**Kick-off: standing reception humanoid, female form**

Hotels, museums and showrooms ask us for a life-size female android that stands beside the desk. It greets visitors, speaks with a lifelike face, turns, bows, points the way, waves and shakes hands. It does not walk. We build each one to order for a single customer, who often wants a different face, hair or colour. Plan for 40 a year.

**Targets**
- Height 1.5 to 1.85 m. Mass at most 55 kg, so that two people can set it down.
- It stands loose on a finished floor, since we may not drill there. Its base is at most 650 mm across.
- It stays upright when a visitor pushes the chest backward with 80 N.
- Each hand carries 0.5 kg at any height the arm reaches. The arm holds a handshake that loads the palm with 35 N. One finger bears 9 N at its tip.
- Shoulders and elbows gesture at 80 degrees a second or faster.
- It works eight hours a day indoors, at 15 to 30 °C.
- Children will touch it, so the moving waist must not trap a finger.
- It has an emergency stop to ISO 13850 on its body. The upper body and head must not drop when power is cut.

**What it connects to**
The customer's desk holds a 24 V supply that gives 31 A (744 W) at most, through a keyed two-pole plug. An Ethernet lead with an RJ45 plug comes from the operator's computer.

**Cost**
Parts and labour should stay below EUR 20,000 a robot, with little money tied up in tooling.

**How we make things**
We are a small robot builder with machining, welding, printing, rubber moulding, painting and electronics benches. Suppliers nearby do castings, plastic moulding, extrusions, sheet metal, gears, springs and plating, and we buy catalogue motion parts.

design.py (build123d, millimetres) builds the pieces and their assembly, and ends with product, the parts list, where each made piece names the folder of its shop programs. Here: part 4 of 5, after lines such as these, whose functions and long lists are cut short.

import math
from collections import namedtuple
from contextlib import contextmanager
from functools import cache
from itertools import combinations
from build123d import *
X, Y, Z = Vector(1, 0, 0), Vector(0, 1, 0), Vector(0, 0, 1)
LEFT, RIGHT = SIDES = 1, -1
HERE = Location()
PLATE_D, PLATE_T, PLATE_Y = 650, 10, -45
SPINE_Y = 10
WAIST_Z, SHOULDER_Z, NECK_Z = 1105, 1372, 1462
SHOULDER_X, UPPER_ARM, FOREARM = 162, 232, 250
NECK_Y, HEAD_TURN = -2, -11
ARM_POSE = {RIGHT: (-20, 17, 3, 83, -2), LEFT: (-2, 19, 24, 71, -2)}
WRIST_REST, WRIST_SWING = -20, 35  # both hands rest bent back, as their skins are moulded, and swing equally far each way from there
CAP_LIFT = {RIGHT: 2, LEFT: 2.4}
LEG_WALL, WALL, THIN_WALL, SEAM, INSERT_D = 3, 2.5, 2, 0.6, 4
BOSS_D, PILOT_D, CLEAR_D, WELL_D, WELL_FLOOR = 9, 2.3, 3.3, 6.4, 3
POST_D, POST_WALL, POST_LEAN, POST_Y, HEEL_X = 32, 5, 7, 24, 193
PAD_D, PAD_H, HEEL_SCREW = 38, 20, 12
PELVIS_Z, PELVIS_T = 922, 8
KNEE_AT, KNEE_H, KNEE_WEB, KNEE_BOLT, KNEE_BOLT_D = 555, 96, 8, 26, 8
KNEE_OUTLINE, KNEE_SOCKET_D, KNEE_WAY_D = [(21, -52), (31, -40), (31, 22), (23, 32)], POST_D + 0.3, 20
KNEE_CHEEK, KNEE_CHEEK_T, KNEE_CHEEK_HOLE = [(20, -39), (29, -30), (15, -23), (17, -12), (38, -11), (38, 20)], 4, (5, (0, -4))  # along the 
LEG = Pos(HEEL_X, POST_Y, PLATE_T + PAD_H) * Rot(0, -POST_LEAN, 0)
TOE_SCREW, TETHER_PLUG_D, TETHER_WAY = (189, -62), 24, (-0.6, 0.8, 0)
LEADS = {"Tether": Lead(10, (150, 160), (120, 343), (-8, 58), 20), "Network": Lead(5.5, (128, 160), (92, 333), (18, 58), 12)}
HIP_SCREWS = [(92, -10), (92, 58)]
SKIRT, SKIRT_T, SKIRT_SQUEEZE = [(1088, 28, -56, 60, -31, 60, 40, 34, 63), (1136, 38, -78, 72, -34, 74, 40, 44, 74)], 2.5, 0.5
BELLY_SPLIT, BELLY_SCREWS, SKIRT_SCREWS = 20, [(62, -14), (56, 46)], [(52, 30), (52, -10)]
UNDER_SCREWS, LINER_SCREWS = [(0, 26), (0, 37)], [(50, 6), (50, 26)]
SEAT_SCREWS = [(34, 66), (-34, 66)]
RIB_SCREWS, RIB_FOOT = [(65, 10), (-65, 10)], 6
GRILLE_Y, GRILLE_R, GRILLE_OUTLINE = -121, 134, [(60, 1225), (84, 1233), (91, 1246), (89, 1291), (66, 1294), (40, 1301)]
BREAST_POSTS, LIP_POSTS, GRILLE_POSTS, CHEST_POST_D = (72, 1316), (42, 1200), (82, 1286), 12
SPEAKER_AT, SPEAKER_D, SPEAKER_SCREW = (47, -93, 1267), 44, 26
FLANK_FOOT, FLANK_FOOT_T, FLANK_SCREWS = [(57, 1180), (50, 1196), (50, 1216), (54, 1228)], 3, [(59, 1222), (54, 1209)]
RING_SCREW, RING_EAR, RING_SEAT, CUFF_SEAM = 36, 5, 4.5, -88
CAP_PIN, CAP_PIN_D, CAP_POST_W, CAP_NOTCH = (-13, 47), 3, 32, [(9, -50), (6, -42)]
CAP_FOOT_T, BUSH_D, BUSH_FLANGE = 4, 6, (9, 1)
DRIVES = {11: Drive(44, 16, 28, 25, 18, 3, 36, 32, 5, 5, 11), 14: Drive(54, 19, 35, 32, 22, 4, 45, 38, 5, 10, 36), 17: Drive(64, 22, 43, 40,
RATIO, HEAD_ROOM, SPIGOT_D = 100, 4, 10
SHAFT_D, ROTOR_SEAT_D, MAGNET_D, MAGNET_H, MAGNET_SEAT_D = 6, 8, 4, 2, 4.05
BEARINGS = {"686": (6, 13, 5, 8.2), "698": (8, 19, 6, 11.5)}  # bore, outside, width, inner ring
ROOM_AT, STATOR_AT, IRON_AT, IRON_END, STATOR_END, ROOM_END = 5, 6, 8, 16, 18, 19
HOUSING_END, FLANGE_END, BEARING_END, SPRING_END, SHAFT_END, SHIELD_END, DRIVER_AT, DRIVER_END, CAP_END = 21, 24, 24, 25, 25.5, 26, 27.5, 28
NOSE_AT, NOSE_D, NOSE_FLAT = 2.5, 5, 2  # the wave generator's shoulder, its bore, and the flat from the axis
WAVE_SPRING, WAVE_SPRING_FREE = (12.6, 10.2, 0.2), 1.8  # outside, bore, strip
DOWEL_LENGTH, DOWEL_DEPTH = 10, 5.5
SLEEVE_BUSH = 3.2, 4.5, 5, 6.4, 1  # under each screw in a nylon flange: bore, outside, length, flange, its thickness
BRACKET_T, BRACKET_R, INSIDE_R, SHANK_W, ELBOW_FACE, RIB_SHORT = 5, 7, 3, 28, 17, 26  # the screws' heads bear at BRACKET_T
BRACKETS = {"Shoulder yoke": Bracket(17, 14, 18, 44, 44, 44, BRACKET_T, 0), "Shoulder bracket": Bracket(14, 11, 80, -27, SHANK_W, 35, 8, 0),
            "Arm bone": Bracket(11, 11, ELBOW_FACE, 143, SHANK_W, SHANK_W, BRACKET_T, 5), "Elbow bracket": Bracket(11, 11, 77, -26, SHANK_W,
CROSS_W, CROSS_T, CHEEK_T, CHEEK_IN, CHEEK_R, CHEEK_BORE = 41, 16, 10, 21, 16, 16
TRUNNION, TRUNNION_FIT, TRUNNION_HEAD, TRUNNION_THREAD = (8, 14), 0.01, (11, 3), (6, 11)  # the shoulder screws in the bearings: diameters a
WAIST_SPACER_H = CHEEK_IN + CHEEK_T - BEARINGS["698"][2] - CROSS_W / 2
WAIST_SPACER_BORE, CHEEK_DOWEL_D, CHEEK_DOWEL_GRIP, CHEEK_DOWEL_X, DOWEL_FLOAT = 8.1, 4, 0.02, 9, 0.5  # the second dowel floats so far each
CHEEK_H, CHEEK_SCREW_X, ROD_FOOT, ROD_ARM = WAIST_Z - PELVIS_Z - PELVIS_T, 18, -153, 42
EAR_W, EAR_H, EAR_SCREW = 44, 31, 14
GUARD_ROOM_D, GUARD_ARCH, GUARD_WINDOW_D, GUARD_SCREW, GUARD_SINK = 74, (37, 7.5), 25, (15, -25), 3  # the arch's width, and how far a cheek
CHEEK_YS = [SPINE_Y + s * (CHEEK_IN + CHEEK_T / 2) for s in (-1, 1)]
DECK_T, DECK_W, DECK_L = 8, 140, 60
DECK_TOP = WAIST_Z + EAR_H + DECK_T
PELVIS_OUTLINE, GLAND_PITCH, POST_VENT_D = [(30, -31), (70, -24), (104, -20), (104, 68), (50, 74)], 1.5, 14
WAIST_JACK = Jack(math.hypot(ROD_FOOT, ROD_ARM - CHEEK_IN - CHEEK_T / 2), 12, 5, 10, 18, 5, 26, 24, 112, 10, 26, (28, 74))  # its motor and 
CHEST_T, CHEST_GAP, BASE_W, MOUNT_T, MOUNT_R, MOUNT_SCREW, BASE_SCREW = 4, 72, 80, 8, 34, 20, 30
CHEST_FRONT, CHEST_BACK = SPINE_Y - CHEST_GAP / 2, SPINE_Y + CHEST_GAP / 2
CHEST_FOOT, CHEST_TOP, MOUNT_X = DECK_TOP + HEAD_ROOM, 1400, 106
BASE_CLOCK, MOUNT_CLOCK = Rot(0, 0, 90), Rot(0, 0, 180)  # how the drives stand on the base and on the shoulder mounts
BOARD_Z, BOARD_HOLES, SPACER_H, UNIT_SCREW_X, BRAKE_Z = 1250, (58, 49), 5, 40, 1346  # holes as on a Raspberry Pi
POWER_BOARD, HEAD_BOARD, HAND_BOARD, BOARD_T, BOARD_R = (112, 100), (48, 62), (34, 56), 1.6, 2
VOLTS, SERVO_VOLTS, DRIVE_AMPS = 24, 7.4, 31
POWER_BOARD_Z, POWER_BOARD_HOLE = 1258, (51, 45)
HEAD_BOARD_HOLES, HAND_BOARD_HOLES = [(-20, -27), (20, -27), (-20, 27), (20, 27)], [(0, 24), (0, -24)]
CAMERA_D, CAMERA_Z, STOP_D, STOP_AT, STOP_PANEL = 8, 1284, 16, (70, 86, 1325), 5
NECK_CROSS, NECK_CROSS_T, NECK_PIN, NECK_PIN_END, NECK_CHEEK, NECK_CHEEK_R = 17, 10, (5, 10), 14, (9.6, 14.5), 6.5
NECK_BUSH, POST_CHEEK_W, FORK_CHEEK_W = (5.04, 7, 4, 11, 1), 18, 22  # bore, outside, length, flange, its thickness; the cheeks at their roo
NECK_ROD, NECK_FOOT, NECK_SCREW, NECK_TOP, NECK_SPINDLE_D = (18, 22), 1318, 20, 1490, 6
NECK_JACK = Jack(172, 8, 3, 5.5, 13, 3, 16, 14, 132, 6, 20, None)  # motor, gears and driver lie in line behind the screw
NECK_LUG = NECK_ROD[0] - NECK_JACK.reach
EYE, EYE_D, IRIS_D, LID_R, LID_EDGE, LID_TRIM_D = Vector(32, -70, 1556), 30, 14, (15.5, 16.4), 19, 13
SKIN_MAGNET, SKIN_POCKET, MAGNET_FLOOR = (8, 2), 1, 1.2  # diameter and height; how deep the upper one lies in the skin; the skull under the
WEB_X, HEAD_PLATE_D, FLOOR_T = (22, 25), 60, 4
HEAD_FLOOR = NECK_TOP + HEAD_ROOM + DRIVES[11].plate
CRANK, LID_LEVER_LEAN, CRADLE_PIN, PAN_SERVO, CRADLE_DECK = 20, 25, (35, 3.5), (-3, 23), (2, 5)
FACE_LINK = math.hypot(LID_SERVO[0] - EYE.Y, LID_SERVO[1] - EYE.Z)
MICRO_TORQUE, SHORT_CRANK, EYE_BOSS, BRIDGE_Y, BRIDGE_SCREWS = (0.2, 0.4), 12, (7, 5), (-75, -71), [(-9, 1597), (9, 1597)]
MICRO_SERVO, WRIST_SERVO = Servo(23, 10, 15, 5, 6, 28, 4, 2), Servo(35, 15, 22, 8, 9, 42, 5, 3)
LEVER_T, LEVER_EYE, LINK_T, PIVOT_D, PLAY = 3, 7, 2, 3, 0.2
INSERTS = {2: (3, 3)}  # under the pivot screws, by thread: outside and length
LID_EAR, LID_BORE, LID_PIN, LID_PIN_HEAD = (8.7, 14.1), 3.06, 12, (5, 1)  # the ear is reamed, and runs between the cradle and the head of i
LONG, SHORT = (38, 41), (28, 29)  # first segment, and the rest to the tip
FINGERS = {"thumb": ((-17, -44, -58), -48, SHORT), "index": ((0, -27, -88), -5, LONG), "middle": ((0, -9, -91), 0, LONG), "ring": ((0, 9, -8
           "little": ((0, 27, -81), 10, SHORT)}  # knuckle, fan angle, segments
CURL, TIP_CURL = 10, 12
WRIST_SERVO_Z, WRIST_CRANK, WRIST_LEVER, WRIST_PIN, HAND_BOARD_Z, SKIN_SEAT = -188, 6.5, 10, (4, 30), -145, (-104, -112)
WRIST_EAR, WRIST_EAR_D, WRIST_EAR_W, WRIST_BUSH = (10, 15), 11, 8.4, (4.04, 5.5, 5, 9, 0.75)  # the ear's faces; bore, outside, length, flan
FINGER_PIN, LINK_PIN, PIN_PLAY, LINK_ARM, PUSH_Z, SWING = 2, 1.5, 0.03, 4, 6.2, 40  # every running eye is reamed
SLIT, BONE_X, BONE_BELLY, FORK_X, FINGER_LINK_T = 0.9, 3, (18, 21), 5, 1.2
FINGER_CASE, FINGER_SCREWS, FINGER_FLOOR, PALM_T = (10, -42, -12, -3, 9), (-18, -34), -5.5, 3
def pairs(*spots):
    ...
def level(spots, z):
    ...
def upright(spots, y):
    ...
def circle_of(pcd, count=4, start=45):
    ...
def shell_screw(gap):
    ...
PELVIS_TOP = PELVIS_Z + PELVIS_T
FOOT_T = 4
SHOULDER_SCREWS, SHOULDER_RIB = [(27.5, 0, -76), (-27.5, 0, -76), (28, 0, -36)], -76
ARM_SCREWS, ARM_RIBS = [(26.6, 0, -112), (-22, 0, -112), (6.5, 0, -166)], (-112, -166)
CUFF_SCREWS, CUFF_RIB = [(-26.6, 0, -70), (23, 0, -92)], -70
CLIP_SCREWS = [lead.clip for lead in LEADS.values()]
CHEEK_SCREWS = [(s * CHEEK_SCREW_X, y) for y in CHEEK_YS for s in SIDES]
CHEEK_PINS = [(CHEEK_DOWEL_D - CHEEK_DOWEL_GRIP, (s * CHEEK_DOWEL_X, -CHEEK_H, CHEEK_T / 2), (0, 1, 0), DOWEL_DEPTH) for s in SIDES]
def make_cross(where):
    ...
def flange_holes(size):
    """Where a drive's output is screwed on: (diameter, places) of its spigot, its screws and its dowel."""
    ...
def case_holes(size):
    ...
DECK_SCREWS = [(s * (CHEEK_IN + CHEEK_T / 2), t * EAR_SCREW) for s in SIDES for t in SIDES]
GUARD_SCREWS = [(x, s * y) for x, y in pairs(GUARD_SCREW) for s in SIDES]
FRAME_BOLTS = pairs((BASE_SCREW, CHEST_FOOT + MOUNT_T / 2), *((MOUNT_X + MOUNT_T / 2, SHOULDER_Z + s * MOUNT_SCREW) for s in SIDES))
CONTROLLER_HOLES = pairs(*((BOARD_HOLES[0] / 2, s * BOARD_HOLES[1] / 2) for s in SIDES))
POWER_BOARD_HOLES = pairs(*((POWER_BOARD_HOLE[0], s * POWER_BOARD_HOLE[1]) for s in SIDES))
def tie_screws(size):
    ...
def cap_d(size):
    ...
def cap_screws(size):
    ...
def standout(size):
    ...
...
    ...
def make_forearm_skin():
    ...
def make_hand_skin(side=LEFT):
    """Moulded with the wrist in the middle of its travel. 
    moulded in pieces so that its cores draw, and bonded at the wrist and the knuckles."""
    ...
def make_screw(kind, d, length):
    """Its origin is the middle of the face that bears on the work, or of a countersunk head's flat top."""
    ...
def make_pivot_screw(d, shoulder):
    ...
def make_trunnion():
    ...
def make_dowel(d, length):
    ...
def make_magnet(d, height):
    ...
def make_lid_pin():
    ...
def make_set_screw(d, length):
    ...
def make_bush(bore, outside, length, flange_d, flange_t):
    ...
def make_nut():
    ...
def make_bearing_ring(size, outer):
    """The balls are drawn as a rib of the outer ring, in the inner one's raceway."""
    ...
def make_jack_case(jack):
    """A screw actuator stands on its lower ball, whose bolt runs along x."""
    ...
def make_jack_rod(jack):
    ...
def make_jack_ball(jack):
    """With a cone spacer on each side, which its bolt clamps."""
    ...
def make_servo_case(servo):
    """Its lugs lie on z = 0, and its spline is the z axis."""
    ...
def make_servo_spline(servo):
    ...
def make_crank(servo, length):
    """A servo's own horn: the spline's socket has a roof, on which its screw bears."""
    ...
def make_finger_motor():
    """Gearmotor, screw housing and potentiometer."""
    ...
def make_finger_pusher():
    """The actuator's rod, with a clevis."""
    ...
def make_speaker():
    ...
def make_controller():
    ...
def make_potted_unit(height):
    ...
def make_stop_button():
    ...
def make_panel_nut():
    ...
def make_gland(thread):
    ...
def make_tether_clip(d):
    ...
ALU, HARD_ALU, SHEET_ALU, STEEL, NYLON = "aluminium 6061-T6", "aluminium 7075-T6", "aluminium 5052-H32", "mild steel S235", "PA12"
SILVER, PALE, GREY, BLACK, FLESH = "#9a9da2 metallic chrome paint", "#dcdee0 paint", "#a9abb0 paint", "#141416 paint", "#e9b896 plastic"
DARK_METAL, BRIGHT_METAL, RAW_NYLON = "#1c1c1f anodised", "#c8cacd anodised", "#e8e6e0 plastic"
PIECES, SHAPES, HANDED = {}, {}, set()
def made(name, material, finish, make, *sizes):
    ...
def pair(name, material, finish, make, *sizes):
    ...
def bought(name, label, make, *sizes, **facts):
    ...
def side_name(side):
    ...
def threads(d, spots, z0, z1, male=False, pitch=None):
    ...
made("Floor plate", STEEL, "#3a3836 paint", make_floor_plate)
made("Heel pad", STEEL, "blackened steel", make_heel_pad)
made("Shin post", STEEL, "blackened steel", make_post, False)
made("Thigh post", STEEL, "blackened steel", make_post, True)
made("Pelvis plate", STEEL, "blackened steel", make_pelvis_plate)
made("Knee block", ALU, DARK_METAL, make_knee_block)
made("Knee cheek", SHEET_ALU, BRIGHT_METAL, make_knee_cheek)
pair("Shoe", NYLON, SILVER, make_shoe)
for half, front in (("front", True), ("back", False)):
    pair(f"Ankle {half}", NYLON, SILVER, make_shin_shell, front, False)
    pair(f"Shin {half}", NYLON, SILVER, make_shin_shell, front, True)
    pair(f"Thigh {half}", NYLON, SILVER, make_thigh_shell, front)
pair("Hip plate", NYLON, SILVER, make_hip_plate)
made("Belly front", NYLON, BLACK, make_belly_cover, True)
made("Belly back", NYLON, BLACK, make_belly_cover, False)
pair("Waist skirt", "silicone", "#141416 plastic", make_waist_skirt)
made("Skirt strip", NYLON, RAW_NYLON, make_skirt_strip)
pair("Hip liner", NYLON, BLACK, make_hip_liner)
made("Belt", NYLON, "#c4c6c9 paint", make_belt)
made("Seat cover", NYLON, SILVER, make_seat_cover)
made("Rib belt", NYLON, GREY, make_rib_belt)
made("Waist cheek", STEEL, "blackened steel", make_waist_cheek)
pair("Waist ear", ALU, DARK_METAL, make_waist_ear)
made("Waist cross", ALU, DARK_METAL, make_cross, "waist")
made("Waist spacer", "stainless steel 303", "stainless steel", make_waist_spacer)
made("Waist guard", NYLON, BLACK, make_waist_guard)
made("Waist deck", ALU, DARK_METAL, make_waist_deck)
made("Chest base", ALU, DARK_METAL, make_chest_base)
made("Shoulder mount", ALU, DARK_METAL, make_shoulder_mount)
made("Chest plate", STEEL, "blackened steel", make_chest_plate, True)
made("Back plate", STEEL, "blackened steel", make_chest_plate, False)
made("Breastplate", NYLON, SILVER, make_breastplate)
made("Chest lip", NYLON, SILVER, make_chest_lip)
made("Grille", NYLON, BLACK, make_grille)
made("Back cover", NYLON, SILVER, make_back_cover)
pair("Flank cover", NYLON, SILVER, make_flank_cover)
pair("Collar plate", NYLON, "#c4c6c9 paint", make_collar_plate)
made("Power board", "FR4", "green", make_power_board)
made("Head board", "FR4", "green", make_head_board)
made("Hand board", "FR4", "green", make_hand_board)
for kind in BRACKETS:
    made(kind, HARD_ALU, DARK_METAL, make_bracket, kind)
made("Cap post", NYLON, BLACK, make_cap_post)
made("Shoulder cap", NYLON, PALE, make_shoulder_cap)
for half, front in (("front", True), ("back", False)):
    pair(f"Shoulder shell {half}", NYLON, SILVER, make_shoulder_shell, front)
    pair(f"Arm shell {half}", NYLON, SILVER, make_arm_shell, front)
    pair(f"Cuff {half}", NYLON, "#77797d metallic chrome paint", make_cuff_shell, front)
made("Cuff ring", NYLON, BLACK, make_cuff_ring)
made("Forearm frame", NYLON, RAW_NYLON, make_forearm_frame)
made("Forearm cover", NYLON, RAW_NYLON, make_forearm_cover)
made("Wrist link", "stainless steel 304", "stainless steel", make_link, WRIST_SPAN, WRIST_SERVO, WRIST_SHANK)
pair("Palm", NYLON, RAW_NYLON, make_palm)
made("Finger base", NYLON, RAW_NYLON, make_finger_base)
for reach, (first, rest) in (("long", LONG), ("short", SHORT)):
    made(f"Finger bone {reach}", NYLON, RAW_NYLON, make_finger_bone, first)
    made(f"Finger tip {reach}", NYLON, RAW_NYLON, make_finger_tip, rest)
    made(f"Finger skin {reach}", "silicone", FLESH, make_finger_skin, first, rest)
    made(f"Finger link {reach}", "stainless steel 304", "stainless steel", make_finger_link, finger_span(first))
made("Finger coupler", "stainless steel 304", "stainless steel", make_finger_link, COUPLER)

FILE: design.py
made("Forearm skin", "silicone", FLESH, make_forearm_skin)
pair("Hand skin", "silicone", FLESH, make_hand_skin)
made("Neck post", NYLON, BLACK, make_neck_post)
made("Neck cross", ALU, DARK_METAL, make_cross, "neck")
made("Neck fork", NYLON, RAW_NYLON, make_neck_fork)
made("Head plate", ALU, DARK_METAL, make_head_plate)
made("Neck skin", "silicone", FLESH, make_neck_skin)
made("Face skin", "silicone", FLESH, make_face_skin)
for name, make in (("Head frame", make_head_frame), ("Skull", make_skull), ("Rear cap", make_rear_cap), ("Jaw", make_jaw), ("Eye bridge", make_eye_bridge), ("Eye cradle", make_eye_cradle),
                   ("Track rod", make_track_rod)):
    made(name, NYLON, RAW_NYLON, make)
made("Face link", "stainless steel 304", "stainless steel", make_link, FACE_LINK, MICRO_SERVO)
made("Eyeball", "resin", "#f4f2ee plastic", make_eyeball)
made("Teeth", "resin", "#f4f2ee plastic", make_teeth)
pair("Eyelid", "resin", FLESH, make_eyelid)
made("Rotor shaft", "stainless steel 303", "stainless steel", make_rotor_shaft)
for size, drive in DRIVES.items():
    made(f"Motor housing {size}", ALU, BRIGHT_METAL if size == 11 else DARK_METAL, make_motor_housing, size)
    made(f"End shield {size}", ALU, BRIGHT_METAL if size == 11 else DARK_METAL, make_end_shield, size)
    made(f"Drive cap {size}", NYLON, BLACK, make_drive_cap, size)
    reducer = f"strain wave reducer size {size}, {RATIO}:1, with crossed-roller output bearing, Oldham coupling and {NOSE_D} mm D bore"
    motor = f"frameless brushless motor {drive.stator} x 12, 24 V {drive.rated * 4} W"
    scaled = (drive.d / DRIVES[11].d) ** 2
    bought(f"Reducer case {size}", reducer, make_reducer_case, size, material="steel", finish="blackened steel", grams=round(5.5 * drive.gear * scaled),
           threads=threads(3, circle_of(drive.case_pcd), 0, -6.5) + threads(2.5, tie_screws(size), -drive.gear, 9 - drive.gear))
    bought(f"Reducer output {size}", reducer, make_reducer_output, size, material="steel", finish="steel", grams=round(45 * scaled),
           threads=threads(drive.out_screw, circle_of(drive.out_pcd), standout(size), standout(size) - 9))
    bought(f"Wave generator {size}", reducer, make_wave_generator, size, material="steel", finish="steel", grams=round(16 * scaled))
    bought(f"Stator {size}", motor, make_stator, size, material="steel", finish="copper", grams=round(0.04 * drive.stator ** 2))
    bought(f"Rotor {size}", motor, make_rotor, size, material="steel", finish="steel", grams=round(0.015 * drive.stator ** 2))
    bought(f"Driver {size}", f"servo driver board {cap_d(size) - 3} mm, 24 V {5 if size == 11 else 15} A, CAN in and out, with multi-turn absolute encoder", make_driver, size,
           finish="#1d5c34 plastic", grams=round(4 * scaled))
for size in BEARINGS:
    bought(f"Bearing {size} outer", f"BEARING {size}", make_bearing_ring, size, True)
    bought(f"Bearing {size} inner", f"BEARING {size}", make_bearing_ring, size, False)
bought("Wave spring", f"wave spring for a 13 mm bearing seat, free height {WAVE_SPRING_FREE}, 15 N at 1 mm", make_wave_spring, material="spring steel", flexible=True)
for name in ("Skull magnet", "Skin magnet"):
    bought(name, f"MAGNET {SKIN_MAGNET[0]}x{SKIN_MAGNET[1]}", make_magnet, *SKIN_MAGNET)
bought("Encoder magnet", f"MAGNET {MAGNET_D}x{MAGNET_H}", make_dowel, MAGNET_D, MAGNET_H)
for name, jack, label, grams in (("Waist", WAIST_JACK, "self-locking lead screw actuator with side motor 24 V 60 W, 620 N, 950 N peak, 22 mm/s, CAN, with ball ends", (430, 45, 7)),
                                 ("Neck", NECK_JACK, "self-locking lead screw actuator 24 V 10 W, 80 N, 120 N peak, 35 mm/s, CAN, with ball ends", (96, 12, 2))):
    for part, make, mass in zip(("actuator", "rod", "ball"), (make_jack_case, make_jack_rod, make_jack_ball), grams):
        bought(f"{name} {part}", label, make, jack, material="steel", finish="steel" if part == "ball" else "blackened steel", grams=mass)
for name, servo, label, grams in (("Face", MICRO_SERVO, "micro servo 7.4 V 0.4 N m, metal gears", (11, 0.7)), ("Wrist", WRIST_SERVO, "brushless mini servo 7.4 V 2.4 N m, steel gears", (46, 1.2))):
    bought(f"{name} servo", label, make_servo_case, servo, material="aluminium", finish="#202024 plastic", grams=grams[0])
    bought(f"{name} spline", label, make_servo_spline, servo, material="steel", grams=grams[1], threads=threads(2, [(0, 0)], servo.above + LEVER_T, servo.above + LEVER_T - 5.5))
FINGER_DRIVE = f"self-locking micro lead screw actuator {SERVO_VOLTS} V 2 W, 100 N, 150 N peak, holds 300 N, 8 mm/s unloaded, with potentiometer and servo driver"
bought("Finger motor", FINGER_DRIVE, make_finger_motor, material="steel", finish="steel", grams=16, threads=threads(2, [(0, y) for y in FINGER_SCREWS], FINGER_CASE[3], FINGER_CASE[3] + 3.5))
bought("Finger pusher", FINGER_DRIVE, make_finger_pusher, material="steel", finish="brass", grams=0.8)
for name, servo, length in (("Face crank", MICRO_SERVO, CRANK), ("Short crank", MICRO_SERVO, SHORT_CRANK), ("Wrist crank", WRIST_SERVO, WRIST_CRANK)):
    bought(name, f"servo horn {length} mm for a {servo.spline} mm spline, tapped M{servo.pivot}", make_crank, servo, length, material="aluminium", finish="aluminium",
           threads=threads(servo.pivot, [(0, length)], LEVER_T, 0))
for name, d, shoulder in (("Pivot screw", 2, LINK_T + 2 * PLAY), ("Long pivot screw", 2, 6.9), ("Wrist pivot screw", 3, LINK_T + 2 * PLAY)):
    bought(name, f"low-head shoulder screw M{d}, shoulder {d + 1} x {shoulder:g}", make_pivot_screw, d, shoulder, material="steel", threads=threads(d, [(0, 0)], -shoulder, -shoulder - LEVER_T, True))
for d, (outside, length) in INSERTS.items():
    bought(f"Pivot insert M{d}", f"INSERT M{d}x{length}", ring, outside, d, -length, 0)
bought("Waist trunnion", f"low-head shoulder screw M{TRUNNION_THREAD[0]}, shoulder {TRUNNION[0]} g6 x {TRUNNION[1]}", make_trunnion, material="steel", finish="blackened steel",
       threads=threads(TRUNNION_THREAD[0], [(0, 0)], -TRUNNION[1], -TRUNNION[1] - TRUNNION_THREAD[1], True))
bought("Lid pin", f"headed dowel pin {PIVOT_D} h6 x {LID_PIN}, hardened and ground", make_lid_pin, material="steel")
bought("Insert", "INSERT M3x4", ring, INSERT_D, 3, -4, 0)
bought("Knee set screw", "ISO4026 M8x16", make_set_screw, KNEE_BOLT_D, KNEE_OUTLINE[-1][1] - POST_D / 2)
bought("Bush", "flanged steel bush 6 x 4.3 x 4", make_bush, 4.3, BUSH_D, CAP_FOOT_T, *BUSH_FLANGE, material="steel")
bought("Flange sleeve", "flanged steel compression limiter M3, 4.5 x 5", make_bush, *SLEEVE_BUSH, material="steel")
bought("Neck bush", "flanged plain bearing 5 x 7 x 5, PTFE-lined bronze", make_bush, *NECK_BUSH, material="phosphor bronze")
bought("Wrist bush", "flanged plain bearing 4 x 5.5 x 5, PTFE-lined bronze", make_bush, *WRIST_BUSH, material="phosphor bronze")
for name in ("Neck spindle", "Wrist spindle"):
    bought(name, "round steel spacer 6 x 25, tapped M3", ring, NECK_SPINDLE_D, 3, -NECK_LUG, NECK_LUG, material="steel", threads=threads(3, [(0, 0)], NECK_LUG, -NECK_LUG))
bought("Cap spring", "torsion spring, wire 0.8, 7 turns on 4.8", make_cap_spring, material="spring steel", flexible=True)
bought("Knee nut", "ISO7040 M8", make_nut)
bought("Spacer", "nylon spacer 6 x 3.2 x 5", ring, 6, 3.2, 0, SPACER_H, material="PA6", finish=RAW_NYLON)
bought("Wig", "black bob wig with fringe, on a net cap with hook-and-loop strips", make_wig, material="fabric", finish="#0b0a0b plastic", grams=220)
bought("Lashes", "strip of false lashes", make_lashes, material="fabric", finish="#0b0a0b plastic")
bought("Eye camera", "USB eye camera 5 V with iris lens", make_eye_camera, finish="#24150f plastic", grams=2)
bought("Chest camera", "USB camera 5 V, 8 mm barrel, with microphones", make_dowel, CAMERA_D, 14, finish="#101012 plastic", grams=2)
bought("Loudspeaker", "loudspeaker 44 mm, 4 ohm 5 W", make_speaker, material="steel", finish="aluminium", grams=48)
bought("Controller", "single-board computer 24 V 12 W with CAN, Ethernet, USB, line output and heat sink", make_controller, finish="#1d5c34 plastic", grams=75)
bought("Converter", "potted DC-DC converter 24 V to 7.4 V 10 A", make_potted_unit, 20, material="aluminium", finish="aluminium", grams=110)
bought("Amplifier", "class D amplifier module 24 V 2 x 10 W with line input", make_potted_unit, 14, material="aluminium", finish="#202024 plastic", grams=60)
bought("Brake resistor", "flat wirewound resistor 2.2 ohm 60 W in an aluminium case, with NC thermostat 90 C", make_potted_unit, 8, material="aluminium", finish="aluminium", grams=55)
bought("Stop button", "latching emergency stop switch 16 mm, two NC contacts, 24 V 3 A", make_stop_button, finish="#c0281e plastic", grams=22, threads=threads(STOP_D, [(0, 0)], 0, -16, True, 1))
bought("Panel nut", "panel nut M16x1", make_panel_nut, material="brass", finish="nickel", threads=threads(STOP_D, [(0, 0)], 0, 3, pitch=1))
bought("Gland", "cable gland M20x1.5 for cords of 7 to 13 mm", make_gland, 20, material="PA6", finish="black plastic", threads=threads(20, [(0, 0)], 0, -8, True, GLAND_PITCH))
bought("Network gland", "GLAND M12", make_gland, 12, finish="black plastic")
bought("Tether plug", "keyed circular plug, two poles, 24 V 40 A", make_dowel, TETHER_PLUG_D, 56, material="aluminium", finish="#202024 plastic", grams=55)
bought("Network plug", "RJ45 plug in a round boot", make_dowel, 14, 36, material="PA6", finish="#202024 plastic", grams=6)
for name, lead in LEADS.items():
    bought(f"{name} clip", f"nylon P-clip {lead.d:g} mm", make_tether_clip, lead.d, material="PA6", finish="black plastic")


# ---------------------------------------------------------------- Putting it together
PLACES, BODIES, JOINS, JOINTS, LOOPS, COUPLES, FOLLOWERS, SPRINGS, MOTORS, TOOLS, CABLES, STEPS = {}, {"stand": []}, [], [], [], [], [], [], [], [], [], [[]]
DRIVERS, FINGERTIPS = {}, {}
STANDARDS = {"Screw": "ISO4762 M", "Countersunk screw": "ISO10642 M", "Tapping screw": "TAPPING "}


def material(copy):
    return PIECES[copy.rsplit("-", 1)[0]].get("material")


def seated(host):
    """Pins are pressed into metal, and bonded into holes drilled in printed nylon."""
    return "glue" if material(host) == NYLON else "press"


class Link:
    """A frame on one moving body. A right limb is laid out as a left one and mirrored about its root's middle plane."""

    def __init__(self, body, place=HERE, side=LEFT, root=HERE):
        self.body, self.place, self.side, self.root = body, place, side, root
        BODIES.setdefault(body, [])

    def at(self, place=HERE, body=None):
        return Link(body or self.body, self.place * place, self.side, self.root)

    def on(self, side):
        return Link(self.body, HERE, side, self.world())

    def spot(self, point):
        x, y, z = (self.place * Pos(Vector(point))).position
        return (self.root * Pos(self.side * x, y, z)).position

    def way(self, direction):
        return (self.spot(direction) - self.spot((0, 0, 0))).normalized()

    def world(self):
        return Plane(self.spot((0, 0, 0)), x_dir=self.way(X) * self.side, z_dir=self.way(Z)).location

    def lay(self, piece, place=HERE):
        """A copy of a piece, with no step of its own."""
        piece += f" {side_name(self.side)}" * (piece in HANDED)
        PLACES.setdefault(piece, []).append(self.at(place).world())
        BODIES[self.body].append(copy := f"{piece}-{len(PLACES[piece])}")
        return copy

    def step(self, names, way, travel=40, then=None):
        move = {"path": [list(self.way(way) * travel), list(self.way(then) * Vector(then).length)]} if then else {"from": list(self.way(way)), "travel": travel}
        STEPS[-1].append({"put": list(names), **move})

    def put(self, piece, place=HERE, way=Z, travel=40, then=None, **joins):
        self.step([copy := self.lay(piece, place)], way, travel, then)
        JOINS.extend([copy, other, how] for how, other in joins.items())
        return copy

    def screws(self, kind, d, length, spots, way, deep=0, then=None):
        """Screws whose heads bear at `spots` and point along `way`, `deep` down their wells."""
        size = f"{d:g}x{length:g}"
        piece = f"{kind} {'M' * (kind != 'Tapping screw')}{size}"
        bought(piece, STANDARDS[kind] + size, make_screw, kind, d, length)
        self.step([self.lay(piece, Plane(Vector(at), z_dir=Vector(way)).location) for at in spots], way, length + 2 + deep, then)

    def dowel(self, d, length, start, way, *tight, then=None):
        bought(piece := f"Pin {d:g}x{length:g}", f"hardened dowel pin ISO 8734, {d:g} m6 x {length:g}", make_dowel, d, length, material="bearing steel 100Cr6", finish="steel")
        copy = self.put(piece, Plane(Vector(start), z_dir=Vector(way)).location, way, length + 0.5, then)
        JOINS.extend([copy, other, seated(other)] for other in tight)
        return copy

    def joint(self, name, at, axis, span=None, pose=0, kind="hinge", body=None, **more):
        """The link that this joint moves; `span` is counted from hanging straight, and `pose` is where it stands."""
        way = self.way(axis) * (self.side if kind == "hinge" else 1)
        JOINTS.append({"name": name, "type": kind, "on": self.body, "moves": body or name, "at": list(self.spot(at)), "axis": list(way), **more,
                       **({"range": [end - pose for end in span]} if span else {})})
        return self.at(Pos(at) * Location((0, 0, 0), tuple(axis), pose), body or name)

    def loop(self, other, at, axis, **more):
        LOOPS.append({"between": [self.body, other.body], "at": list(self.spot(at)), "axis": list(self.way(axis)), **more})


@contextmanager
def bench(link, name, way, travel=60, then=None):
    """What is put together inside is built aside, and then comes to its place as one."""
    STEPS.append([])
    yield
    steps = STEPS.pop()
    STEPS[-1].append({"group": name, "steps": steps})
    link.step([f"@{name}"], way, travel, then)


def driven(joint, by, rated, peak, speed, **more):
    MOTORS.append({"joint": joint, "by": list(by), "rated": rated, "peak": peak, "speed": speed, **more})


def about_face(side):
    """Turns a piece that serves on both sides round for the right one."""
    return Rot(0, 0, 90 - 90 * side)


def bearing(outer, inner, size, place, way, **joins):
    """Gives its outer and its inner ring."""
    rings = [outer.lay(f"Bearing {size} outer", place), outer.at(body=inner.body).lay(f"Bearing {size} inner", place)]
    outer.step(rings, way, 30)
    JOINS.extend([rings[0], seat, how] for how, seat in joins.items())
    return rings


def fit_drive(case, output, joint, size, speed, turn=0, way=-Z, travel=30, then=None):
    """Builds a joint drive on the bench and sets it in. `case` is the frame of its mounting face; `output` is the body that it has turned by `turn`."""
    motor, flange = case.at(Pos(0, 0, -DRIVES[size].gear)), case.at(Rot(0, 0, turn), output)
    rotor = motor.joint(f"{joint} rotor", (0, 0, 0), Z)
    with bench(case, f"{joint} drive", way, travel, then):
        housing = motor.put(f"Motor housing {size}")
        stator = motor.put(f"Stator {size}", way=-Z, glue=housing)
        with bench(motor, f"{joint} rotor", -Z):
            shaft = rotor.put("Rotor shaft")
            magnets = rotor.put(f"Rotor {size}", way=-Z, glue=shaft)
            front = bearing(motor, rotor, "686", Pos(0, 0, -ROOM_AT), Z, glue=housing)  # it locates the rotor
            rear = bearing(motor, rotor, "686", Pos(0, 0, -BEARING_END), -Z)  # it floats
            JOINS.extend([inner, shaft, "press"] for _, inner in (front, rear))
            rotor.put("Encoder magnet", Pos(0, 0, -SHAFT_END), -Z, glue=shaft)  # after all pressing
        motor.put("Wave spring", way=-Z)
        motor.put(f"End shield {size}", way=-Z)
        wave = rotor.put(f"Wave generator {size}", glue=shaft)  # slid on by hand with retaining compound; the flat drives it
        with bench(case, f"{joint} reducer", Z, 40):  # its dowels are pressed in while it is empty: one anvil under the case, one in the flexspline's cup
            case.step(gear := [case.lay(f"Reducer case {size}"), flange.lay(f"Reducer output {size}")], Z)
            for link, (_, _, (d, [spot])), face, host in zip((case, flange), (case_holes(size), flange_holes(size)), (0, standout(size)), gear):
                link.dowel(d, DOWEL_LENGTH, (*spot, face - DOWEL_DEPTH), Z, host)
        motor.screws("Screw", 2.5, 30, level(tie_screws(size), -FLANGE_END), -Z)
        motor.put(f"Driver {size}", way=-Z)
        motor.put(f"Drive cap {size}", way=-Z)
        motor.screws("Screw", 2, 10, level(cap_screws(size), 2 - CAP_END), -Z)
    case.screws("Screw", 3, 10 if size < 17 else 12, level(circle_of(DRIVES[size].case_pcd), DRIVES[size].plate), Z)
    y, plug = lead_hole(size)[1], phase_socket(size)
    cable(1, motor, (0, y, -STATOR_END), (0, y, -SHIELD_END), (0, y + 1, -DRIVER_END), (0, plug - 1, -DRIVER_END - 1.9), (0, plug, -DRIVER_END - 2.1))  # the three phases, side by side in a glass-fibre sleeve
    DRIVERS[joint] = motor, size
    COUPLES.append({"follows": f"{joint} rotor", "drive": joint, "ratio": -RATIO, "between": [wave, gear[1]], "unit": True})
    driven(joint, (stator, magnets), DRIVES[size].rated, DRIVES[size].peak, speed)

def flange_screws(flange, size, thick=BRACKET_T, which=slice(4), **way_in):
    drive = DRIVES[size]
    length = next(n for n in (10, 12, 16) if n - thick >= 1.5 * drive.out_screw)
    flange.screws("Screw", drive.out_screw, length, level(circle_of(drive.out_pcd)[which], thick), Z, **way_in)


def fit_jack(name, jack, lower, upper, foot, head, screw, *exit_):
    """A screw actuator between two ball ends, given as points on the lower link; its bolts come from +x."""
    kind, foot, head = name.split()[0].title(), Vector(foot), Vector(head)
    place = Plane(foot, x_dir=X, z_dir=head - foot).location
    case = lower.at(place).joint(f"{name} ball", (0, 0, 0), Z, (-12, 12), kind="ball")
    push = case.joint(name, (0, 0, jack.length), Z, (-jack.stroke, jack.stroke), kind="slide")
    upper = lower.at(body=upper.body)
    unit = [case.lay(f"{kind} actuator"), push.lay(f"{kind} rod"), lower.lay(f"{kind} ball", Pos(foot)), upper.lay(f"{kind} ball", Pos(head))]
    lower.step(unit, X, *exit_)
    for link, at in ((lower, foot), (upper, head)):
        link.screws(*screw, [at + X * jack.reach], X)
    upper.loop(push, head, X, type="ball")
    return unit[:2]


def fit_servo(link, output, kind, servo, horn, toward, screwed=True):
    """A servo on its lugs, and its horn; `link` is its own frame and `output` the body on its spline."""
    crank = link.at(placed((0, 0, 0), Z, toward), output)
    unit = [link.lay(f"{kind} servo"), crank.lay(f"{kind} spline")]
    link.step(unit, Z, servo.below + 3)
    link.screws("Tapping screw", 2.2, 6.5, level(servo_screws(servo), 1.5), Z)
    crank.put(horn, Pos(0, 0, servo.above + 1), travel=5)
    if screwed:
        crank.screws("Screw", 2, 4, [Z * (servo.above + 1 + LEVER_T)], Z)
    return unit


def fit_insert(link, d, at, way, host):
    """Its face lies at `at`."""
    how = "glue" if material(host) == "resin" else "press"
    link.put(f"Pivot insert M{d}", Plane(Vector(at), z_dir=way).location, way, 7, **{how: host})


def pivot(link, at, way, piece="Pivot screw"):
    """A shoulder screw that stands on a lever's face at `at`."""
    link.put(piece, Plane(Vector(at) + way * SHAPES[piece][1][1], z_dir=way).location, way, 11)


def fit_linkage(name, mount, kind, servo, length, toward, lever, lever_pin):
    """Servo, horn and rod to a pin on `lever`. `toward` and `lever_pin` are in the servo's frame."""
    crank = mount.joint(f"{name} crank", (0, 0, 0), Z, (-70, 70))
    unit = fit_servo(mount, crank.body, kind, servo, f"{kind} crank", toward)
    top, pin = servo.above + 1 + LEVER_T, Vector(toward).normalized() * length
    link, screw = crank.joint(f"{name} link", pin + Z * top, Z, (-80, 80)), "Wrist pivot screw" if kind == "Wrist" else "Pivot screw"
    link.put(f"{kind} link", placed((0, 0, PLAY), Z, Vector(lever_pin) - pin), travel=5)
    pivot(crank, pin + Z * top, Z, screw)
    pivot(lever := mount.at(body=lever.body), Vector(lever_pin) + Z * top, Z, screw)
    lever.loop(link, Vector(lever_pin) + Z * (top + 1), Z)
    return unit


def fit_halves(link, name, screws, gap, held, travel=70, from_front=0):
    halves = [link.put(f"{name} front", way=-Y, travel=travel), link.put(f"{name} back", way=Y, travel=travel)]
    for way, spots in ((Y, screws[from_front:]), (-Y, screws[:from_front])):
        if spots:
            link.screws("Tapping screw", 2.9, shell_screw(gap), [Vector(at) + way * (gap / 2 + WELL_FLOOR) for at in spots], way)
    JOINS.extend([half, held, "clamp"] for half in halves)
    return halves


def build_stand(stand):
    """Floor plate, legs and pelvis."""
    stand.put("Floor plate")
    knee, posts = LEG * Pos(0, 0, KNEE_AT), {}
    with bench(stand, "legs", Z):
        pelvis = stand.put("Pelvis plate", Pos(0, 0, PELVIS_Z))
        for side in SIDES:  # MIG fillet welds
            posts[side] = [stand.on(side).at(knee).put("Thigh post", about_face(side), -Z, weld=pelvis)]
        for side in SIDES:
            leg = stand.on(side)
            leg.at(knee).put("Knee block", way=-Z, travel=60)
            with bench(leg.at(knee), f"{side_name(side)} shin", -Z):
                pad = leg.put("Heel pad", Pos(HEEL_X, POST_Y, PLATE_T))
                posts[side].append(leg.at(knee).put("Shin post", about_face(side), weld=pad))
                with bench(leg.at(knee), f"{side_name(side)} shoe", Z, 600):
                    shoe = leg.put("Shoe")
                    leg.put("Insert", placed((*TOE_SCREW, PLATE_T), -Z, Y), -Z, 8, press=shoe)
            half = KNEE_OUTLINE[1][0] + KNEE_CHEEK_T
            for way in (X, -X):
                leg.at(knee).put("Knee cheek", placed(way * KNEE_OUTLINE[1][0], way, Y), way, 10)
            leg.at(knee).screws("Screw", KNEE_BOLT_D, 80, [(half, 0, s * KNEE_BOLT) for s in SIDES], X)
            leg.at(knee).step([leg.at(knee).lay("Knee nut", placed((-half, 0, s * KNEE_BOLT), -X, Y)) for s in SIDES], -X, 15)
            leg.at(knee).step([leg.at(knee).lay("Knee set screw", placed((0, KNEE_OUTLINE[-1][1], s * KNEE_BOLT), Y, Z)) for s in SIDES], Y, 20)
    stand.screws("Countersunk screw", HEEL_SCREW, 30, level(pairs((HEEL_X, POST_Y)), 0), -Z)
    stand.screws("Countersunk screw", 3, 16, level(pairs(TOE_SCREW), 0), -Z)
    for (name, lead), gland in zip(LEADS.items(), ("Gland", "Network gland")):
        stand.put(f"{name} clip", Pos(*lead.clip, PLATE_T))
        stand.put(f"{name} plug", placed((*lead.plug, SHAPES[f"{name} plug"][1][0] / 2), TETHER_WAY, Z))
        stand.put(gland, placed((*lead.gland, PELVIS_Z), -Z, Y), -Z, 12)
    stand.screws("Screw", 4, 10, level(CLIP_SCREWS, PLATE_T + 1.5), Z)
    return posts


def build_waist(stand):
    """The cross and its two actuators; the yaw drive stands upside down on the deck. Gives the chest and the deck."""
    centre = Vector(0, SPINE_Y, WAIST_Z)
    cross = stand.joint("waist roll", centre, Y, (-15, 15), body="waist cross")
    deck = cross.joint("waist pitch", (0, 0, 0), X, (-15, 15), body="waist deck")
    chest = Link(deck.joint("waist yaw", (0, 0, EAR_H + DECK_T), Z, (-42, 42), body="chest").body)
    seat, outside = Pos(0, 0, CHEEK_T - BEARINGS["698"][2]), CHEEK_IN + CHEEK_T

    def fit_bearing(link, host):
        """Pressed in by its outer ring, with its spacer behind the inner one."""
        bearing(link, cross, "698", seat, Z, press=host)
        link.at(body=cross.body).put("Waist spacer", seat * Pos(0, 0, -WAIST_SPACER_H), -Z, 8)

    def trunnions(axis):
        """They slip through the inner rings, and clamp them and the spacers on the cross."""
        for way in (axis, -axis):
            cross.put("Waist trunnion", placed(way * outside, way, Z), way, TRUNNION[1] + TRUNNION_THREAD[1] + 1)

    for s, name in zip(SIDES, ("rear cheek", "front cheek")):
        with bench(cheek := stand.at(placed(centre + Y * s * CHEEK_IN, Y * s, Z)), name, Y, 40):
            fit_bearing(cheek, plate := cheek.put("Waist cheek"))
            for _, at, _, depth in CHEEK_PINS:
                cheek.dowel(CHEEK_DOWEL_D, DOWEL_LENGTH, Vector(at) + Y * depth, -Y, plate)
    stand.screws("Screw", 5, 18, level(CHEEK_SCREWS, PELVIS_Z), -Z)
    cross.put("Waist cross")
    trunnions(Y)
    with bench(deck, "waist deck", Z):
        chest.put("Chest base", Pos(0, SPINE_Y, CHEST_FOOT))
        fit_drive(chest.at(placed((0, SPINE_Y, CHEST_FOOT + MOUNT_T), -Z, -X)), deck.body, "waist yaw", 17, 45, 90)
        with bench(deck, "waist ears", -Z):
            deck.put("Waist deck", Pos(0, 0, EAR_H))
            for s in SIDES:
                with bench(ear := deck.on(s).at(placed(X * CHEEK_IN, X, Z)), f"{side_name(s)} ear", -Y):
                    fit_bearing(ear, ear.put("Waist ear"))
            deck.screws("Countersunk screw", 4, 16, level(DECK_SCREWS, EAR_H + DECK_T), Z)
            deck.step([deck.lay("Waist guard", about_face(s)) for s in SIDES], -Z)
            deck.screws("Tapping screw", 2.9, 13, level(GUARD_SCREWS, EAR_H + DECK_T - GUARD_SINK), Z)
        flange_screws(deck.at(placed(Z * (EAR_H + DECK_T), -Z, Y)), 17, DECK_T)
    trunnions(X)
    x = outside + WAIST_JACK.reach
    for side, (joint, other) in zip(SIDES, (("waist pitch", "waist roll"), ("waist roll", "waist pitch"))):
        unit = fit_jack(f"waist {side_name(side)} rod", WAIST_JACK, stand.on(side), deck, (x, CHEEK_YS[0], WAIST_Z + ROD_FOOT), (x, SPINE_Y - ROD_ARM, WAIST_Z), ("Screw", 5, 30))
        driven(joint, unit, 50, 80, 30, **{"with": other})
    deck = Link(deck.body)
    for side in SIDES:
        with bench(half := deck.on(side), f"{side_name(side)} skirt", X, 80):
            half.put("Skirt strip", Pos(SKIRT_SCREWS[0][0], 0, SKIRT[-1][0]))
            half.put("Waist skirt", travel=60)
    deck.screws("Tapping screw", 2.9, 16, level(pairs(*SKIRT_SCREWS), DECK_TOP), Z)
    stand.put("Belly front", way=-Y, travel=130)
    stand.put("Belly back", way=Y, travel=80)
    stand.screws("Tapping screw", 2.9, 16, level(pairs(*BELLY_SCREWS), PELVIS_Z), -Z)
    for side in SIDES:
        stand.on(side).put("Hip liner", way=-Z, travel=6, then=(0, -130, 0))
        stand.on(side).screws("Screw", 4, 10, level(LINER_SCREWS, PELVIS_Z - FOOT_T), -Z)
        stand.on(side).put("Hip plate", way=X, travel=60)
        stand.on(side).screws("Screw", 4, 10, level(HIP_SCREWS, PELVIS_TOP + FOOT_T), Z)
    stand.put("Belt", way=-Y, travel=90)
    stand.screws("Screw", 4, 10, level(UNDER_SCREWS, PELVIS_Z - FOOT_T), -Z, 110)
    stand.put("Seat cover", way=Y, travel=60)
    stand.screws("Screw", 4, 10, level(SEAT_SCREWS, PELVIS_Z - FOOT_T), -Z, 110)
    deck.put("Rib belt", travel=120)
    deck.screws("Screw", 3, 12, level(RIB_SCREWS, DECK_TOP + RIB_FOOT), Z)
    return chest, deck


def build_chest(chest):
    """Frame, shoulder drives, neck post, electrics and the front covers."""
    front, back = CHEST_FRONT - CHEST_T, CHEST_BACK + CHEST_T
    chest.put("Chest plate", placed((0, CHEST_FRONT, 0), -Y, Z), Z, 60)
    chest.screws("Screw", 4, 12, upright(FRAME_BOLTS[:2], front), -Y)
    for side in SIDES:
        mount = chest.on(side).at(placed((MOUNT_X, SPINE_Y, SHOULDER_Z), X, Z))
        mount.put("Shoulder mount")
        chest.on(side).screws("Screw", 4, 12, upright(FRAME_BOLTS[2::2], front), -Y)
        fit_drive(mount.at(MOUNT_CLOCK), f"{side_name(side)} yoke", f"{side_name(side)} shoulder pitch", 17, 90, -90 - ARM_POSE[side][0], -Z, 18, (-90, 0, 0))
    with bench(chest, "neck", Y, 100):
        post, head_ = build_neck(chest)
    chest.screws("Tapping screw", 2.9, 13, upright(pairs((NECK_SCREW, NECK_FOOT)), front), -Y)
    fit_board(chest, "Controller", placed((0, front, BOARD_Z), -Y, Z), CONTROLLER_HOLES)
    fit_unit(chest, "Converter", placed((0, CHEST_FRONT, BOARD_Z), Y, Z))
    for side in SIDES:
        chest.on(side).put("Flank cover", way=X)
        chest.on(side).screws("Screw", 3, 8, upright(FLANK_SCREWS, front - FLANK_FOOT_T), -Y)
    with bench(chest, "grille", -Y):
        grille = chest.put("Grille")
        chest.put("Chest camera", placed((0, GRILLE_Y, CAMERA_Z), Y, Z), Y, glue=grille)
        for s in SIDES:
            speaker = chest.at(placed((s * SPEAKER_AT[0], *SPEAKER_AT[1:]), Y, Z))
            speaker.put("Loudspeaker")
            speaker.screws("Tapping screw", 2.2, 6.5, [(0, t * SPEAKER_SCREW, 1.5) for t in SIDES], Z)
    for piece, posts in ((None, GRILLE_POSTS), ("Chest lip", LIP_POSTS), ("Breastplate", BREAST_POSTS)):
        if piece:
            chest.put(piece, way=-Y, travel=110)
        chest.screws("Tapping screw", 2.9, 13, upright(pairs(posts), CHEST_FRONT), Y)
    with bench(chest, "back plate", Y):
        chest.put("Back plate", placed((0, CHEST_BACK, 0), Y, Z))
        fit_unit(chest, "Amplifier", placed((0, CHEST_BACK, BOARD_Z), -Y, Z))
        fit_unit(chest, "Brake resistor", placed((0, back, BRAKE_Z), Y, Z))
        fit_board(chest, "Power board", placed((0, back, POWER_BOARD_Z), Y, Z), POWER_BOARD_HOLES)
    chest.screws("Screw", 4, 12, upright(FRAME_BOLTS, back), Y)
    chest.screws("Tapping screw", 2.9, 13, upright(pairs((NECK_SCREW, NECK_FOOT)), back), Y)
    chest.put("Neck skin", travel=200, press=post)
    return head_


def fit_board(chest, piece, place, holes):
    board = chest.at(place)
    board.step([board.lay("Spacer", Pos(x, y)) for x, y in holes], Z, 10)
    board.put(piece, Pos(0, 0, SPACER_H))
    board.screws("Screw", 3, 10, level(holes, SPACER_H + BOARD_T), Z)


def fit_unit(chest, piece, place):
    chest.at(place).put(piece)
    chest.at(place).screws("Screw", 3, 6, level(pairs((UNIT_SCREW_X, 0)), 2), Z)


def build_arm(chest, side):
    """Shoulder to wrist. Gives its links."""
    name, pose = side_name(side), ARM_POSE[side]
    yoke = chest.on(side).joint(f"{name} shoulder pitch", (SHOULDER_X, SPINE_Y, SHOULDER_Z), -X, (-50, 180), pose[0], body=f"{name} yoke")
    shoulder = yoke.joint(f"{name} shoulder abduction", (0, 0, 0), -Y, (0, 80), pose[1], body=f"{name} shoulder")
    arm = shoulder.joint(f"{name} arm twist", (0, 0, -90), -Z, (-60, 60), pose[2], body=f"{name} upper arm").at(Pos(0, 0, 90))
    elbow = arm.joint(f"{name} elbow", (0, 0, -UPPER_ARM), -X, (0, 120), pose[3], body=f"{name} elbow")
    forearm = elbow.joint(f"{name} forearm twist", Z * FOREARM_TOP, -Z, (-75, 75), pose[4], body=f"{name} forearm").at(Pos(0, 0, -FOREARM_TOP))
    flanges = [yoke.at(placed((-BRACKETS["Shoulder yoke"].offset, 0, 0), X, -Y)), shoulder.at(placed((0, BRACKETS["Shoulder bracket"].offset, 0), -Y, -Z)),
               arm.at(placed((0, 0, BRACKETS["Arm bone"].offset - UPPER_ARM), -Z, X)), elbow.at(placed((-BRACKETS["Elbow bracket"].offset, 0, 0), X, -Z))]
    joints = [("shoulder abduction", shoulder, 90, 90 + pose[1]), ("arm twist", arm, 120, 90 + pose[2]), ("elbow", elbow, 120, 180 - pose[3]), ("forearm twist", forearm, 180, 90 + pose[4])]
    held = []
    for (kind, (driver, size, _, offset, *_)), flange, (joint, moved, speed, turn) in zip(BRACKETS.items(), flanges, joints):
        drive = flange.at(case_face(kind)), moved.body, f"{name} {joint}", size, speed, turn
        if offset < 0:  # its drive stands close under the one before, so it goes on first
            with bench(flange, f"{name} {kind.lower()}", Z):
                held.append(flange.put(kind))
                fit_drive(*drive)
            flange_screws(flange, driver)
            continue
        held.append(flange.put(kind))
        if kind == "Shoulder yoke":
            post = yoke.put("Cap post", about_face(side))
            flange_screws(flange, driver, which=slice(1, 3))
            yoke.step([yoke.lay("Bush", placed(at, X, Z)) for at in cap_bushes()], X, 10)
            flange_screws(flange, driver, BRACKET_T + CAP_FOOT_T + BUSH_FLANGE[1], slice(0, 4, 3))
        else:
            flange_screws(flange, driver)
        fit_drive(*drive)
    hand = build_hand(forearm, side)
    gear = lambda link: next(copy for copy in BODIES[link.body] if copy.startswith("Reducer case"))
    shell = fit_halves(shoulder, "Shoulder shell", SHOULDER_SCREWS, SEAM, gear(shoulder), 45, 1)[0]
    fit_halves(arm, "Arm shell", ARM_SCREWS, SEAM, held[2], 35, 1)
    fit_halves(elbow, "Cuff", CUFF_SCREWS, SEAM, gear(elbow), 35)
    pin = Vector(CAP_PIN[0], 0, CAP_PIN[1])
    cap = yoke.joint(f"{name} cap", pin, -Y, (-3, 50), CAP_LIFT[side]).at(Pos(-pin))
    spring = yoke.put("Cap spring", Pos(pin) * about_face(side), travel=15)
    upper, _, lower = spring_line()
    tips = [list(yoke.spot(pin + (tip.X, side * tip.Y, tip.Z))) for tip in (lower[-1], upper[0])]
    SPRINGS.append({"copy": spring, "from": [yoke.body, tips[0]], "to": [cap.body, tips[1]]})
    FOLLOWERS.append({"joint": f"{name} cap", "between": [cap.put("Shoulder cap", about_face(side), (1, 0, 1), 80), shell], "toward": -1})
    yoke.dowel(CAP_PIN_D, 50, pin - Y * 25, Y, post)
    return yoke, shoulder, arm, elbow, forearm, hand


def build_hand(forearm, side):
    name = side_name(side)
    skin = f"Hand skin {name}-1"
    with bench(forearm, f"{name} forearm frame", -Z, 40):
        frame = forearm.put("Forearm frame")
        for way in (Y, -Y):
            forearm.put("Wrist bush", placed(way * WRIST_EAR[1] - Z * FOREARM, -way, Z), -way, 6, (0, 0, -20), glue=frame)
    flange = forearm.at(placed(Z * FOREARM_TOP, -Z, Y))
    for x, y in circle_of(DRIVES[11].out_pcd):
        flange.put("Flange sleeve", Pos(x, y), Z, 45, (0, math.copysign(40, y), 0))
    flange_screws(flange, 11, BRACKET_T + SLEEVE_BUSH[-1], deep=170)
    hand = forearm.joint(f"{name} wrist", (0, 0, -FOREARM), Y, (WRIST_REST - WRIST_SWING, WRIST_REST + WRIST_SWING), WRIST_REST, body=f"{name} hand", flexes=skin)
    with bench(hand, f"{name} hand", -Z):
        palm = hand.put("Palm")
        hand.put("Wrist spindle", placed(LEVER_PIN + Y * (WRIST_HORN + LEVER_T - NECK_LUG), Y, Z), Y, glue=palm)
        for finger in ("index", "middle", "ring", "little", "thumb"):
            build_finger(hand.at(knuckle(finger)), f"{name} {finger}", FINGERS[finger][2])
    hand.dowel(*WRIST_PIN, Y * WRIST_PIN[1] / 2, -Y, palm)
    pin, hub = ((WRIST_SERVO_AT.inverse() * WRIST_AT * Pos(point + Y * WRIST_WEB)).position for point in (LEVER_PIN, Vector()))
    unit = fit_linkage(f"{name} wrist", forearm.at(WRIST_SERVO_AT), "Wrist", WRIST_SERVO, WRIST_CRANK, pin - hub, hand, pin)
    driven(f"{name} wrist", unit, 1.8, 3.6, 180)  # the servo's 1.2 and 2.4 N m, geared down 1.5 times or more by the short crank
    board = forearm.at(HAND_BOARD_AT)
    board.put("Hand board")
    board.screws("Tapping screw", 2.2, 6.5, level(HAND_BOARD_HOLES, BOARD_T), Z)
    halves = [forearm.at(Rot(0, 0, turn)) for turn in (0, 180)]
    for half in halves:
        half.put("Forearm cover", way=Y)
        half.screws("Tapping screw", 2.2, 9.5, [(0, COVER_SEAT + 3, COVER_SCREW)], Y)
    sleeve = forearm.put("Forearm skin", way=-Z, travel=330, press=frame)
    forearm.at(body=hand.body).put("Hand skin", way=-Z, travel=190, press=frame)
    JOINS.append([skin, sleeve, "glue"])
    JOINS.extend([half.put("Cuff ring", about_face(side), X), sleeve, "clamp"] for half in halves)
    for half in halves:
        half.screws("Tapping screw", 2.2, 9.5, [(RING_SEAT, side * RING_SCREW, sum(SKIN_SEAT) / 2)], X)
    TOOLS.append({"on": palm, "at": list(hand.spot((-15, 0, -70))), "payload_kg": 0.5})
    return hand

def build_finger(base, name, lengths):
    """The actuator pushes the first segment's horn through a coupler; the crossed link curls the tip with it. It comes off the palm by two screws."""
    reach, first = "long" if lengths == LONG else "short", lengths[0]
    skin = f"Finger skin {reach}-{len(PLACES.get(f'Finger tip {reach}', ())) + 1}"
    bone = base.joint(name, (0, 0, 0), -X, (0, 80), CURL)
    tip = bone.joint(f"{name} tip", (0, first, 0), -X, (-5, 95), TIP_CURL, flexes=skin)
    (start, end), horn, clevis = link_ends(first), Vector(0, *CRANK_PIN), Vector(0, *PUSH_PIN)
    link = base.joint(f"{name} link", start, -X, (-20, 80))
    coupler = base.at(body=bone.body).joint(f"{name} coupler", horn, X, (-25, 85))
    pusher = base.joint(f"{name} nut", clevis, Y, (-1.4, 8.3), kind="slide").at(Pos(-clevis))
    with bench(base, name, Z, 20):
        seat = base.put("Finger base")
        base.step(unit := [base.lay("Finger motor"), pusher.lay("Finger pusher")], Z, 15)
        with bench(base, f"{name} segments", Y, 25):
            inner = bone.put(f"Finger bone {reach}")
            link.put(f"Finger link {reach}", placed((-FINGER_LINK_T / 2, 0, 0), X, end - start), end - start, 45)
            coupler.put("Finger coupler", placed((-FINGER_LINK_T / 2, 0, 0), X, clevis - horn), Z, 10)
            bone.dowel(LINK_PIN, 2 * BONE_X, (-BONE_X, *HORN_PIN), X, inner)
            outer = tip.put(f"Finger tip {reach}", way=Y, travel=15)
            tip.dowel(FINGER_PIN, 10, (-5, 0, 0), X, outer)
            tip.dowel(LINK_PIN, 10, (-5, *TIP_LINK_PIN), X, outer)
        base.dowel(FINGER_PIN, 10, (-5, 0, 0), X, seat)
        base.dowel(LINK_PIN, 10, (-5, *BASE_LINK_PIN), X, seat)
        JOINS.append([pusher.dowel(LINK_PIN, 2 * BONE_X, (-BONE_X, *PUSH_PIN), X), unit[1], "glue"])  # retaining compound, so that no press bears on the actuator
        base.at(body=bone.body).put(f"Finger skin {reach}", way=tip_way(), travel=90, press=outer)
        JOINS.append([skin, inner, "press"])
    base.screws("Screw", 2, 8, [(0, y, FINGER_FLOOR - PALM_T) for y in FINGER_SCREWS], -Z)
    tip.loop(link, (0, *TIP_LINK_PIN), X)
    pusher.loop(coupler, clevis, X)
    driven(name, unit, 0.6, 0.9, 70)  # the horn's lever is 6 mm or more throughout
    FINGERTIPS[name] = {"on": outer, "way": list(tip.way(Z)), "at": list(tip.spot((0, *tip_line(lengths[1])[-2][:2])))}


def build_neck(chest):
    """Post, cross, two actuators and the yaw drive. Gives the post and the head."""
    base = chest.at(Pos(0, NECK_Y, NECK_Z))
    post = base.put("Neck post")
    cross = base.joint("neck pitch", (0, 0, 0), X, (-27, 27), body="neck cross")
    fork = cross.joint("neck roll", (0, 0, 0), Y, (-25, 25), body="neck fork")
    head_ = fork.joint("neck yaw", (0, 0, NECK_TOP - NECK_Z), Z, (-35, 35), HEAD_TURN, body="head").at(Pos(0, 0, -NECK_TOP))

    def bushes(link, axis, host, opening):
        for way in (axis, -axis):
            link.put("Neck bush", Plane(way * (NECK_CHEEK[0] + NECK_BUSH[2]), z_dir=-way).location, -way, 6, opening * 20, glue=host)

    def pins(axis):
        for way in (axis, -axis):
            cross.dowel(*NECK_PIN, way * (NECK_PIN_END - NECK_PIN[1]), way, block_)

    bushes(base, X, post, Z)
    block_ = cross.put("Neck cross")
    pins(X)
    with bench(fork, "neck top", Z):
        head_.put("Head plate", Pos(0, 0, HEAD_FLOOR - DRIVES[11].plate))
        fit_drive(head_.at(placed(Z * HEAD_FLOOR, -Z, Y)), fork.body, "neck yaw", 11, 180, HEAD_TURN)
        piece = fork.put("Neck fork", way=-Z)
        flange = fork.at(placed(Z * (NECK_TOP - NECK_Z), -Z, Y))
        flange.step([flange.lay("Flange sleeve", Pos(spot)) for spot in circle_of(DRIVES[11].out_pcd)], Z, 45)
        flange_screws(flange, 11, BRACKET_T + SLEEVE_BUSH[-1])
        bushes(fork, Y, piece, -Z)
    pins(Y)
    x, y = NECK_ROD
    for link, z, host in ((base, -NECK_JACK.length, post), (fork, 0, piece)):
        link.put("Neck spindle", placed((0, y, z), X, Z), glue=host, way=X)
    for side, (joint, other) in zip(SIDES, (("neck pitch", "neck roll"), ("neck roll", "neck pitch"))):
        ends = [(x, NECK_Y + y, NECK_Z - drop) for drop in (NECK_JACK.length, 0)]
        unit = fit_jack(f"neck {side_name(side)} rod", NECK_JACK, chest.on(side), fork, *ends, ("Screw", 3, 20), 9, (0, 0, -190))
        driven(joint, unit, 2.7, 4, 90, **{"with": other})
    return post, head_


def build_eyes(head_):
    """The eye module: bridge, cradle, lids, and both eyes on one track rod. Gives the cradle and the lids."""
    eyes = Vector(0, EYE.Y, EYE.Z)
    cradle = head_.joint("eyes tilt", eyes, X, (-20, 20), body="eye cradle")
    balls = [cradle.joint("eyes pan" if s == LEFT else "right eye", X * s * EYE.X, Z, (-30, 30), body=f"{side_name(s)} eye") for s in SIDES]
    lids = [head_.on(s).joint(f"{side_name(s)} lid", EYE, X, (0, 45)) for s in SIDES]
    with bench(head_, "eyes", -Y, 70):
        frame = cradle.put("Eye cradle")
        for at, way in [((HORN[1] - WEB_X[0], *CRADLE_PIN), X), *(((s * EYE.X, 0, -EYE_BOSS[1] / 2), -Z) for s in SIDES)]:
            fit_insert(cradle, 2, at, way, frame)
        mount = cradle.at(placed((*PAN_SERVO, CRADLE_DECK[0]), -Z, X))
        crank = mount.joint("pan crank", (0, 0, 0), Z, (-35, 35))
        driven("eyes pan", fit_servo(mount, crank.body, "Face", MICRO_SERVO, "Face crank", X), *MICRO_TORQUE, 300)
        bridge = head_.put("Eye bridge")
        for lid in lids:
            with bench(lid, lid.body, (0, -1, 1), 30):
                lid.put("Lashes", way=-Y, glue=(shell := lid.put("Eyelid")))
                fit_insert(lid, 2, (LEVER_X[1] - EYE.X, *lid_pin()), X, shell)
            head_.on(lid.side).put("Lid pin", placed(eyes + X * (LID_EAR[1] + 0.1), X, Z), X, LID_PIN + 0.5, (0, 0, -30), glue=bridge)
        for eye in balls:
            with bench(eye, eye.body, -Z):
                eye.put("Eye camera", way=-Y, glue=(shell := eye.put("Eyeball")))
                fit_insert(eye, 2, (0, CRANK, EYE_LEVER[0]), -Z, shell)
            pivot(eye.at(body=cradle.body), Z * -EYE_BOSS[1] / 2, -Z, "Long pivot screw")
        pins = [Vector(x, y, EYE_LEVER[0]) for x, y in track_pins()]
        track = cradle.at(body=balls[0].body).joint("track rod", pins[0], Z, (-35, 35)).at(Pos(-pins[0]))
        track.put("Track rod", Pos(0, 0, EYE_LEVER[0] - PLAY - LINK_T), -Z)
        for link, at in zip((*balls, crank), pins):
            pivot(cradle.at(body=link.body), at, -Z)
            if link is not balls[0]:
                cradle.at(body=link.body).loop(track, at - Z, Z)
    head_.screws("Tapping screw", 2.2, 9.5, upright(BRIDGE_SCREWS, BRIDGE_Y[0]), -Y)
    return cradle, lids
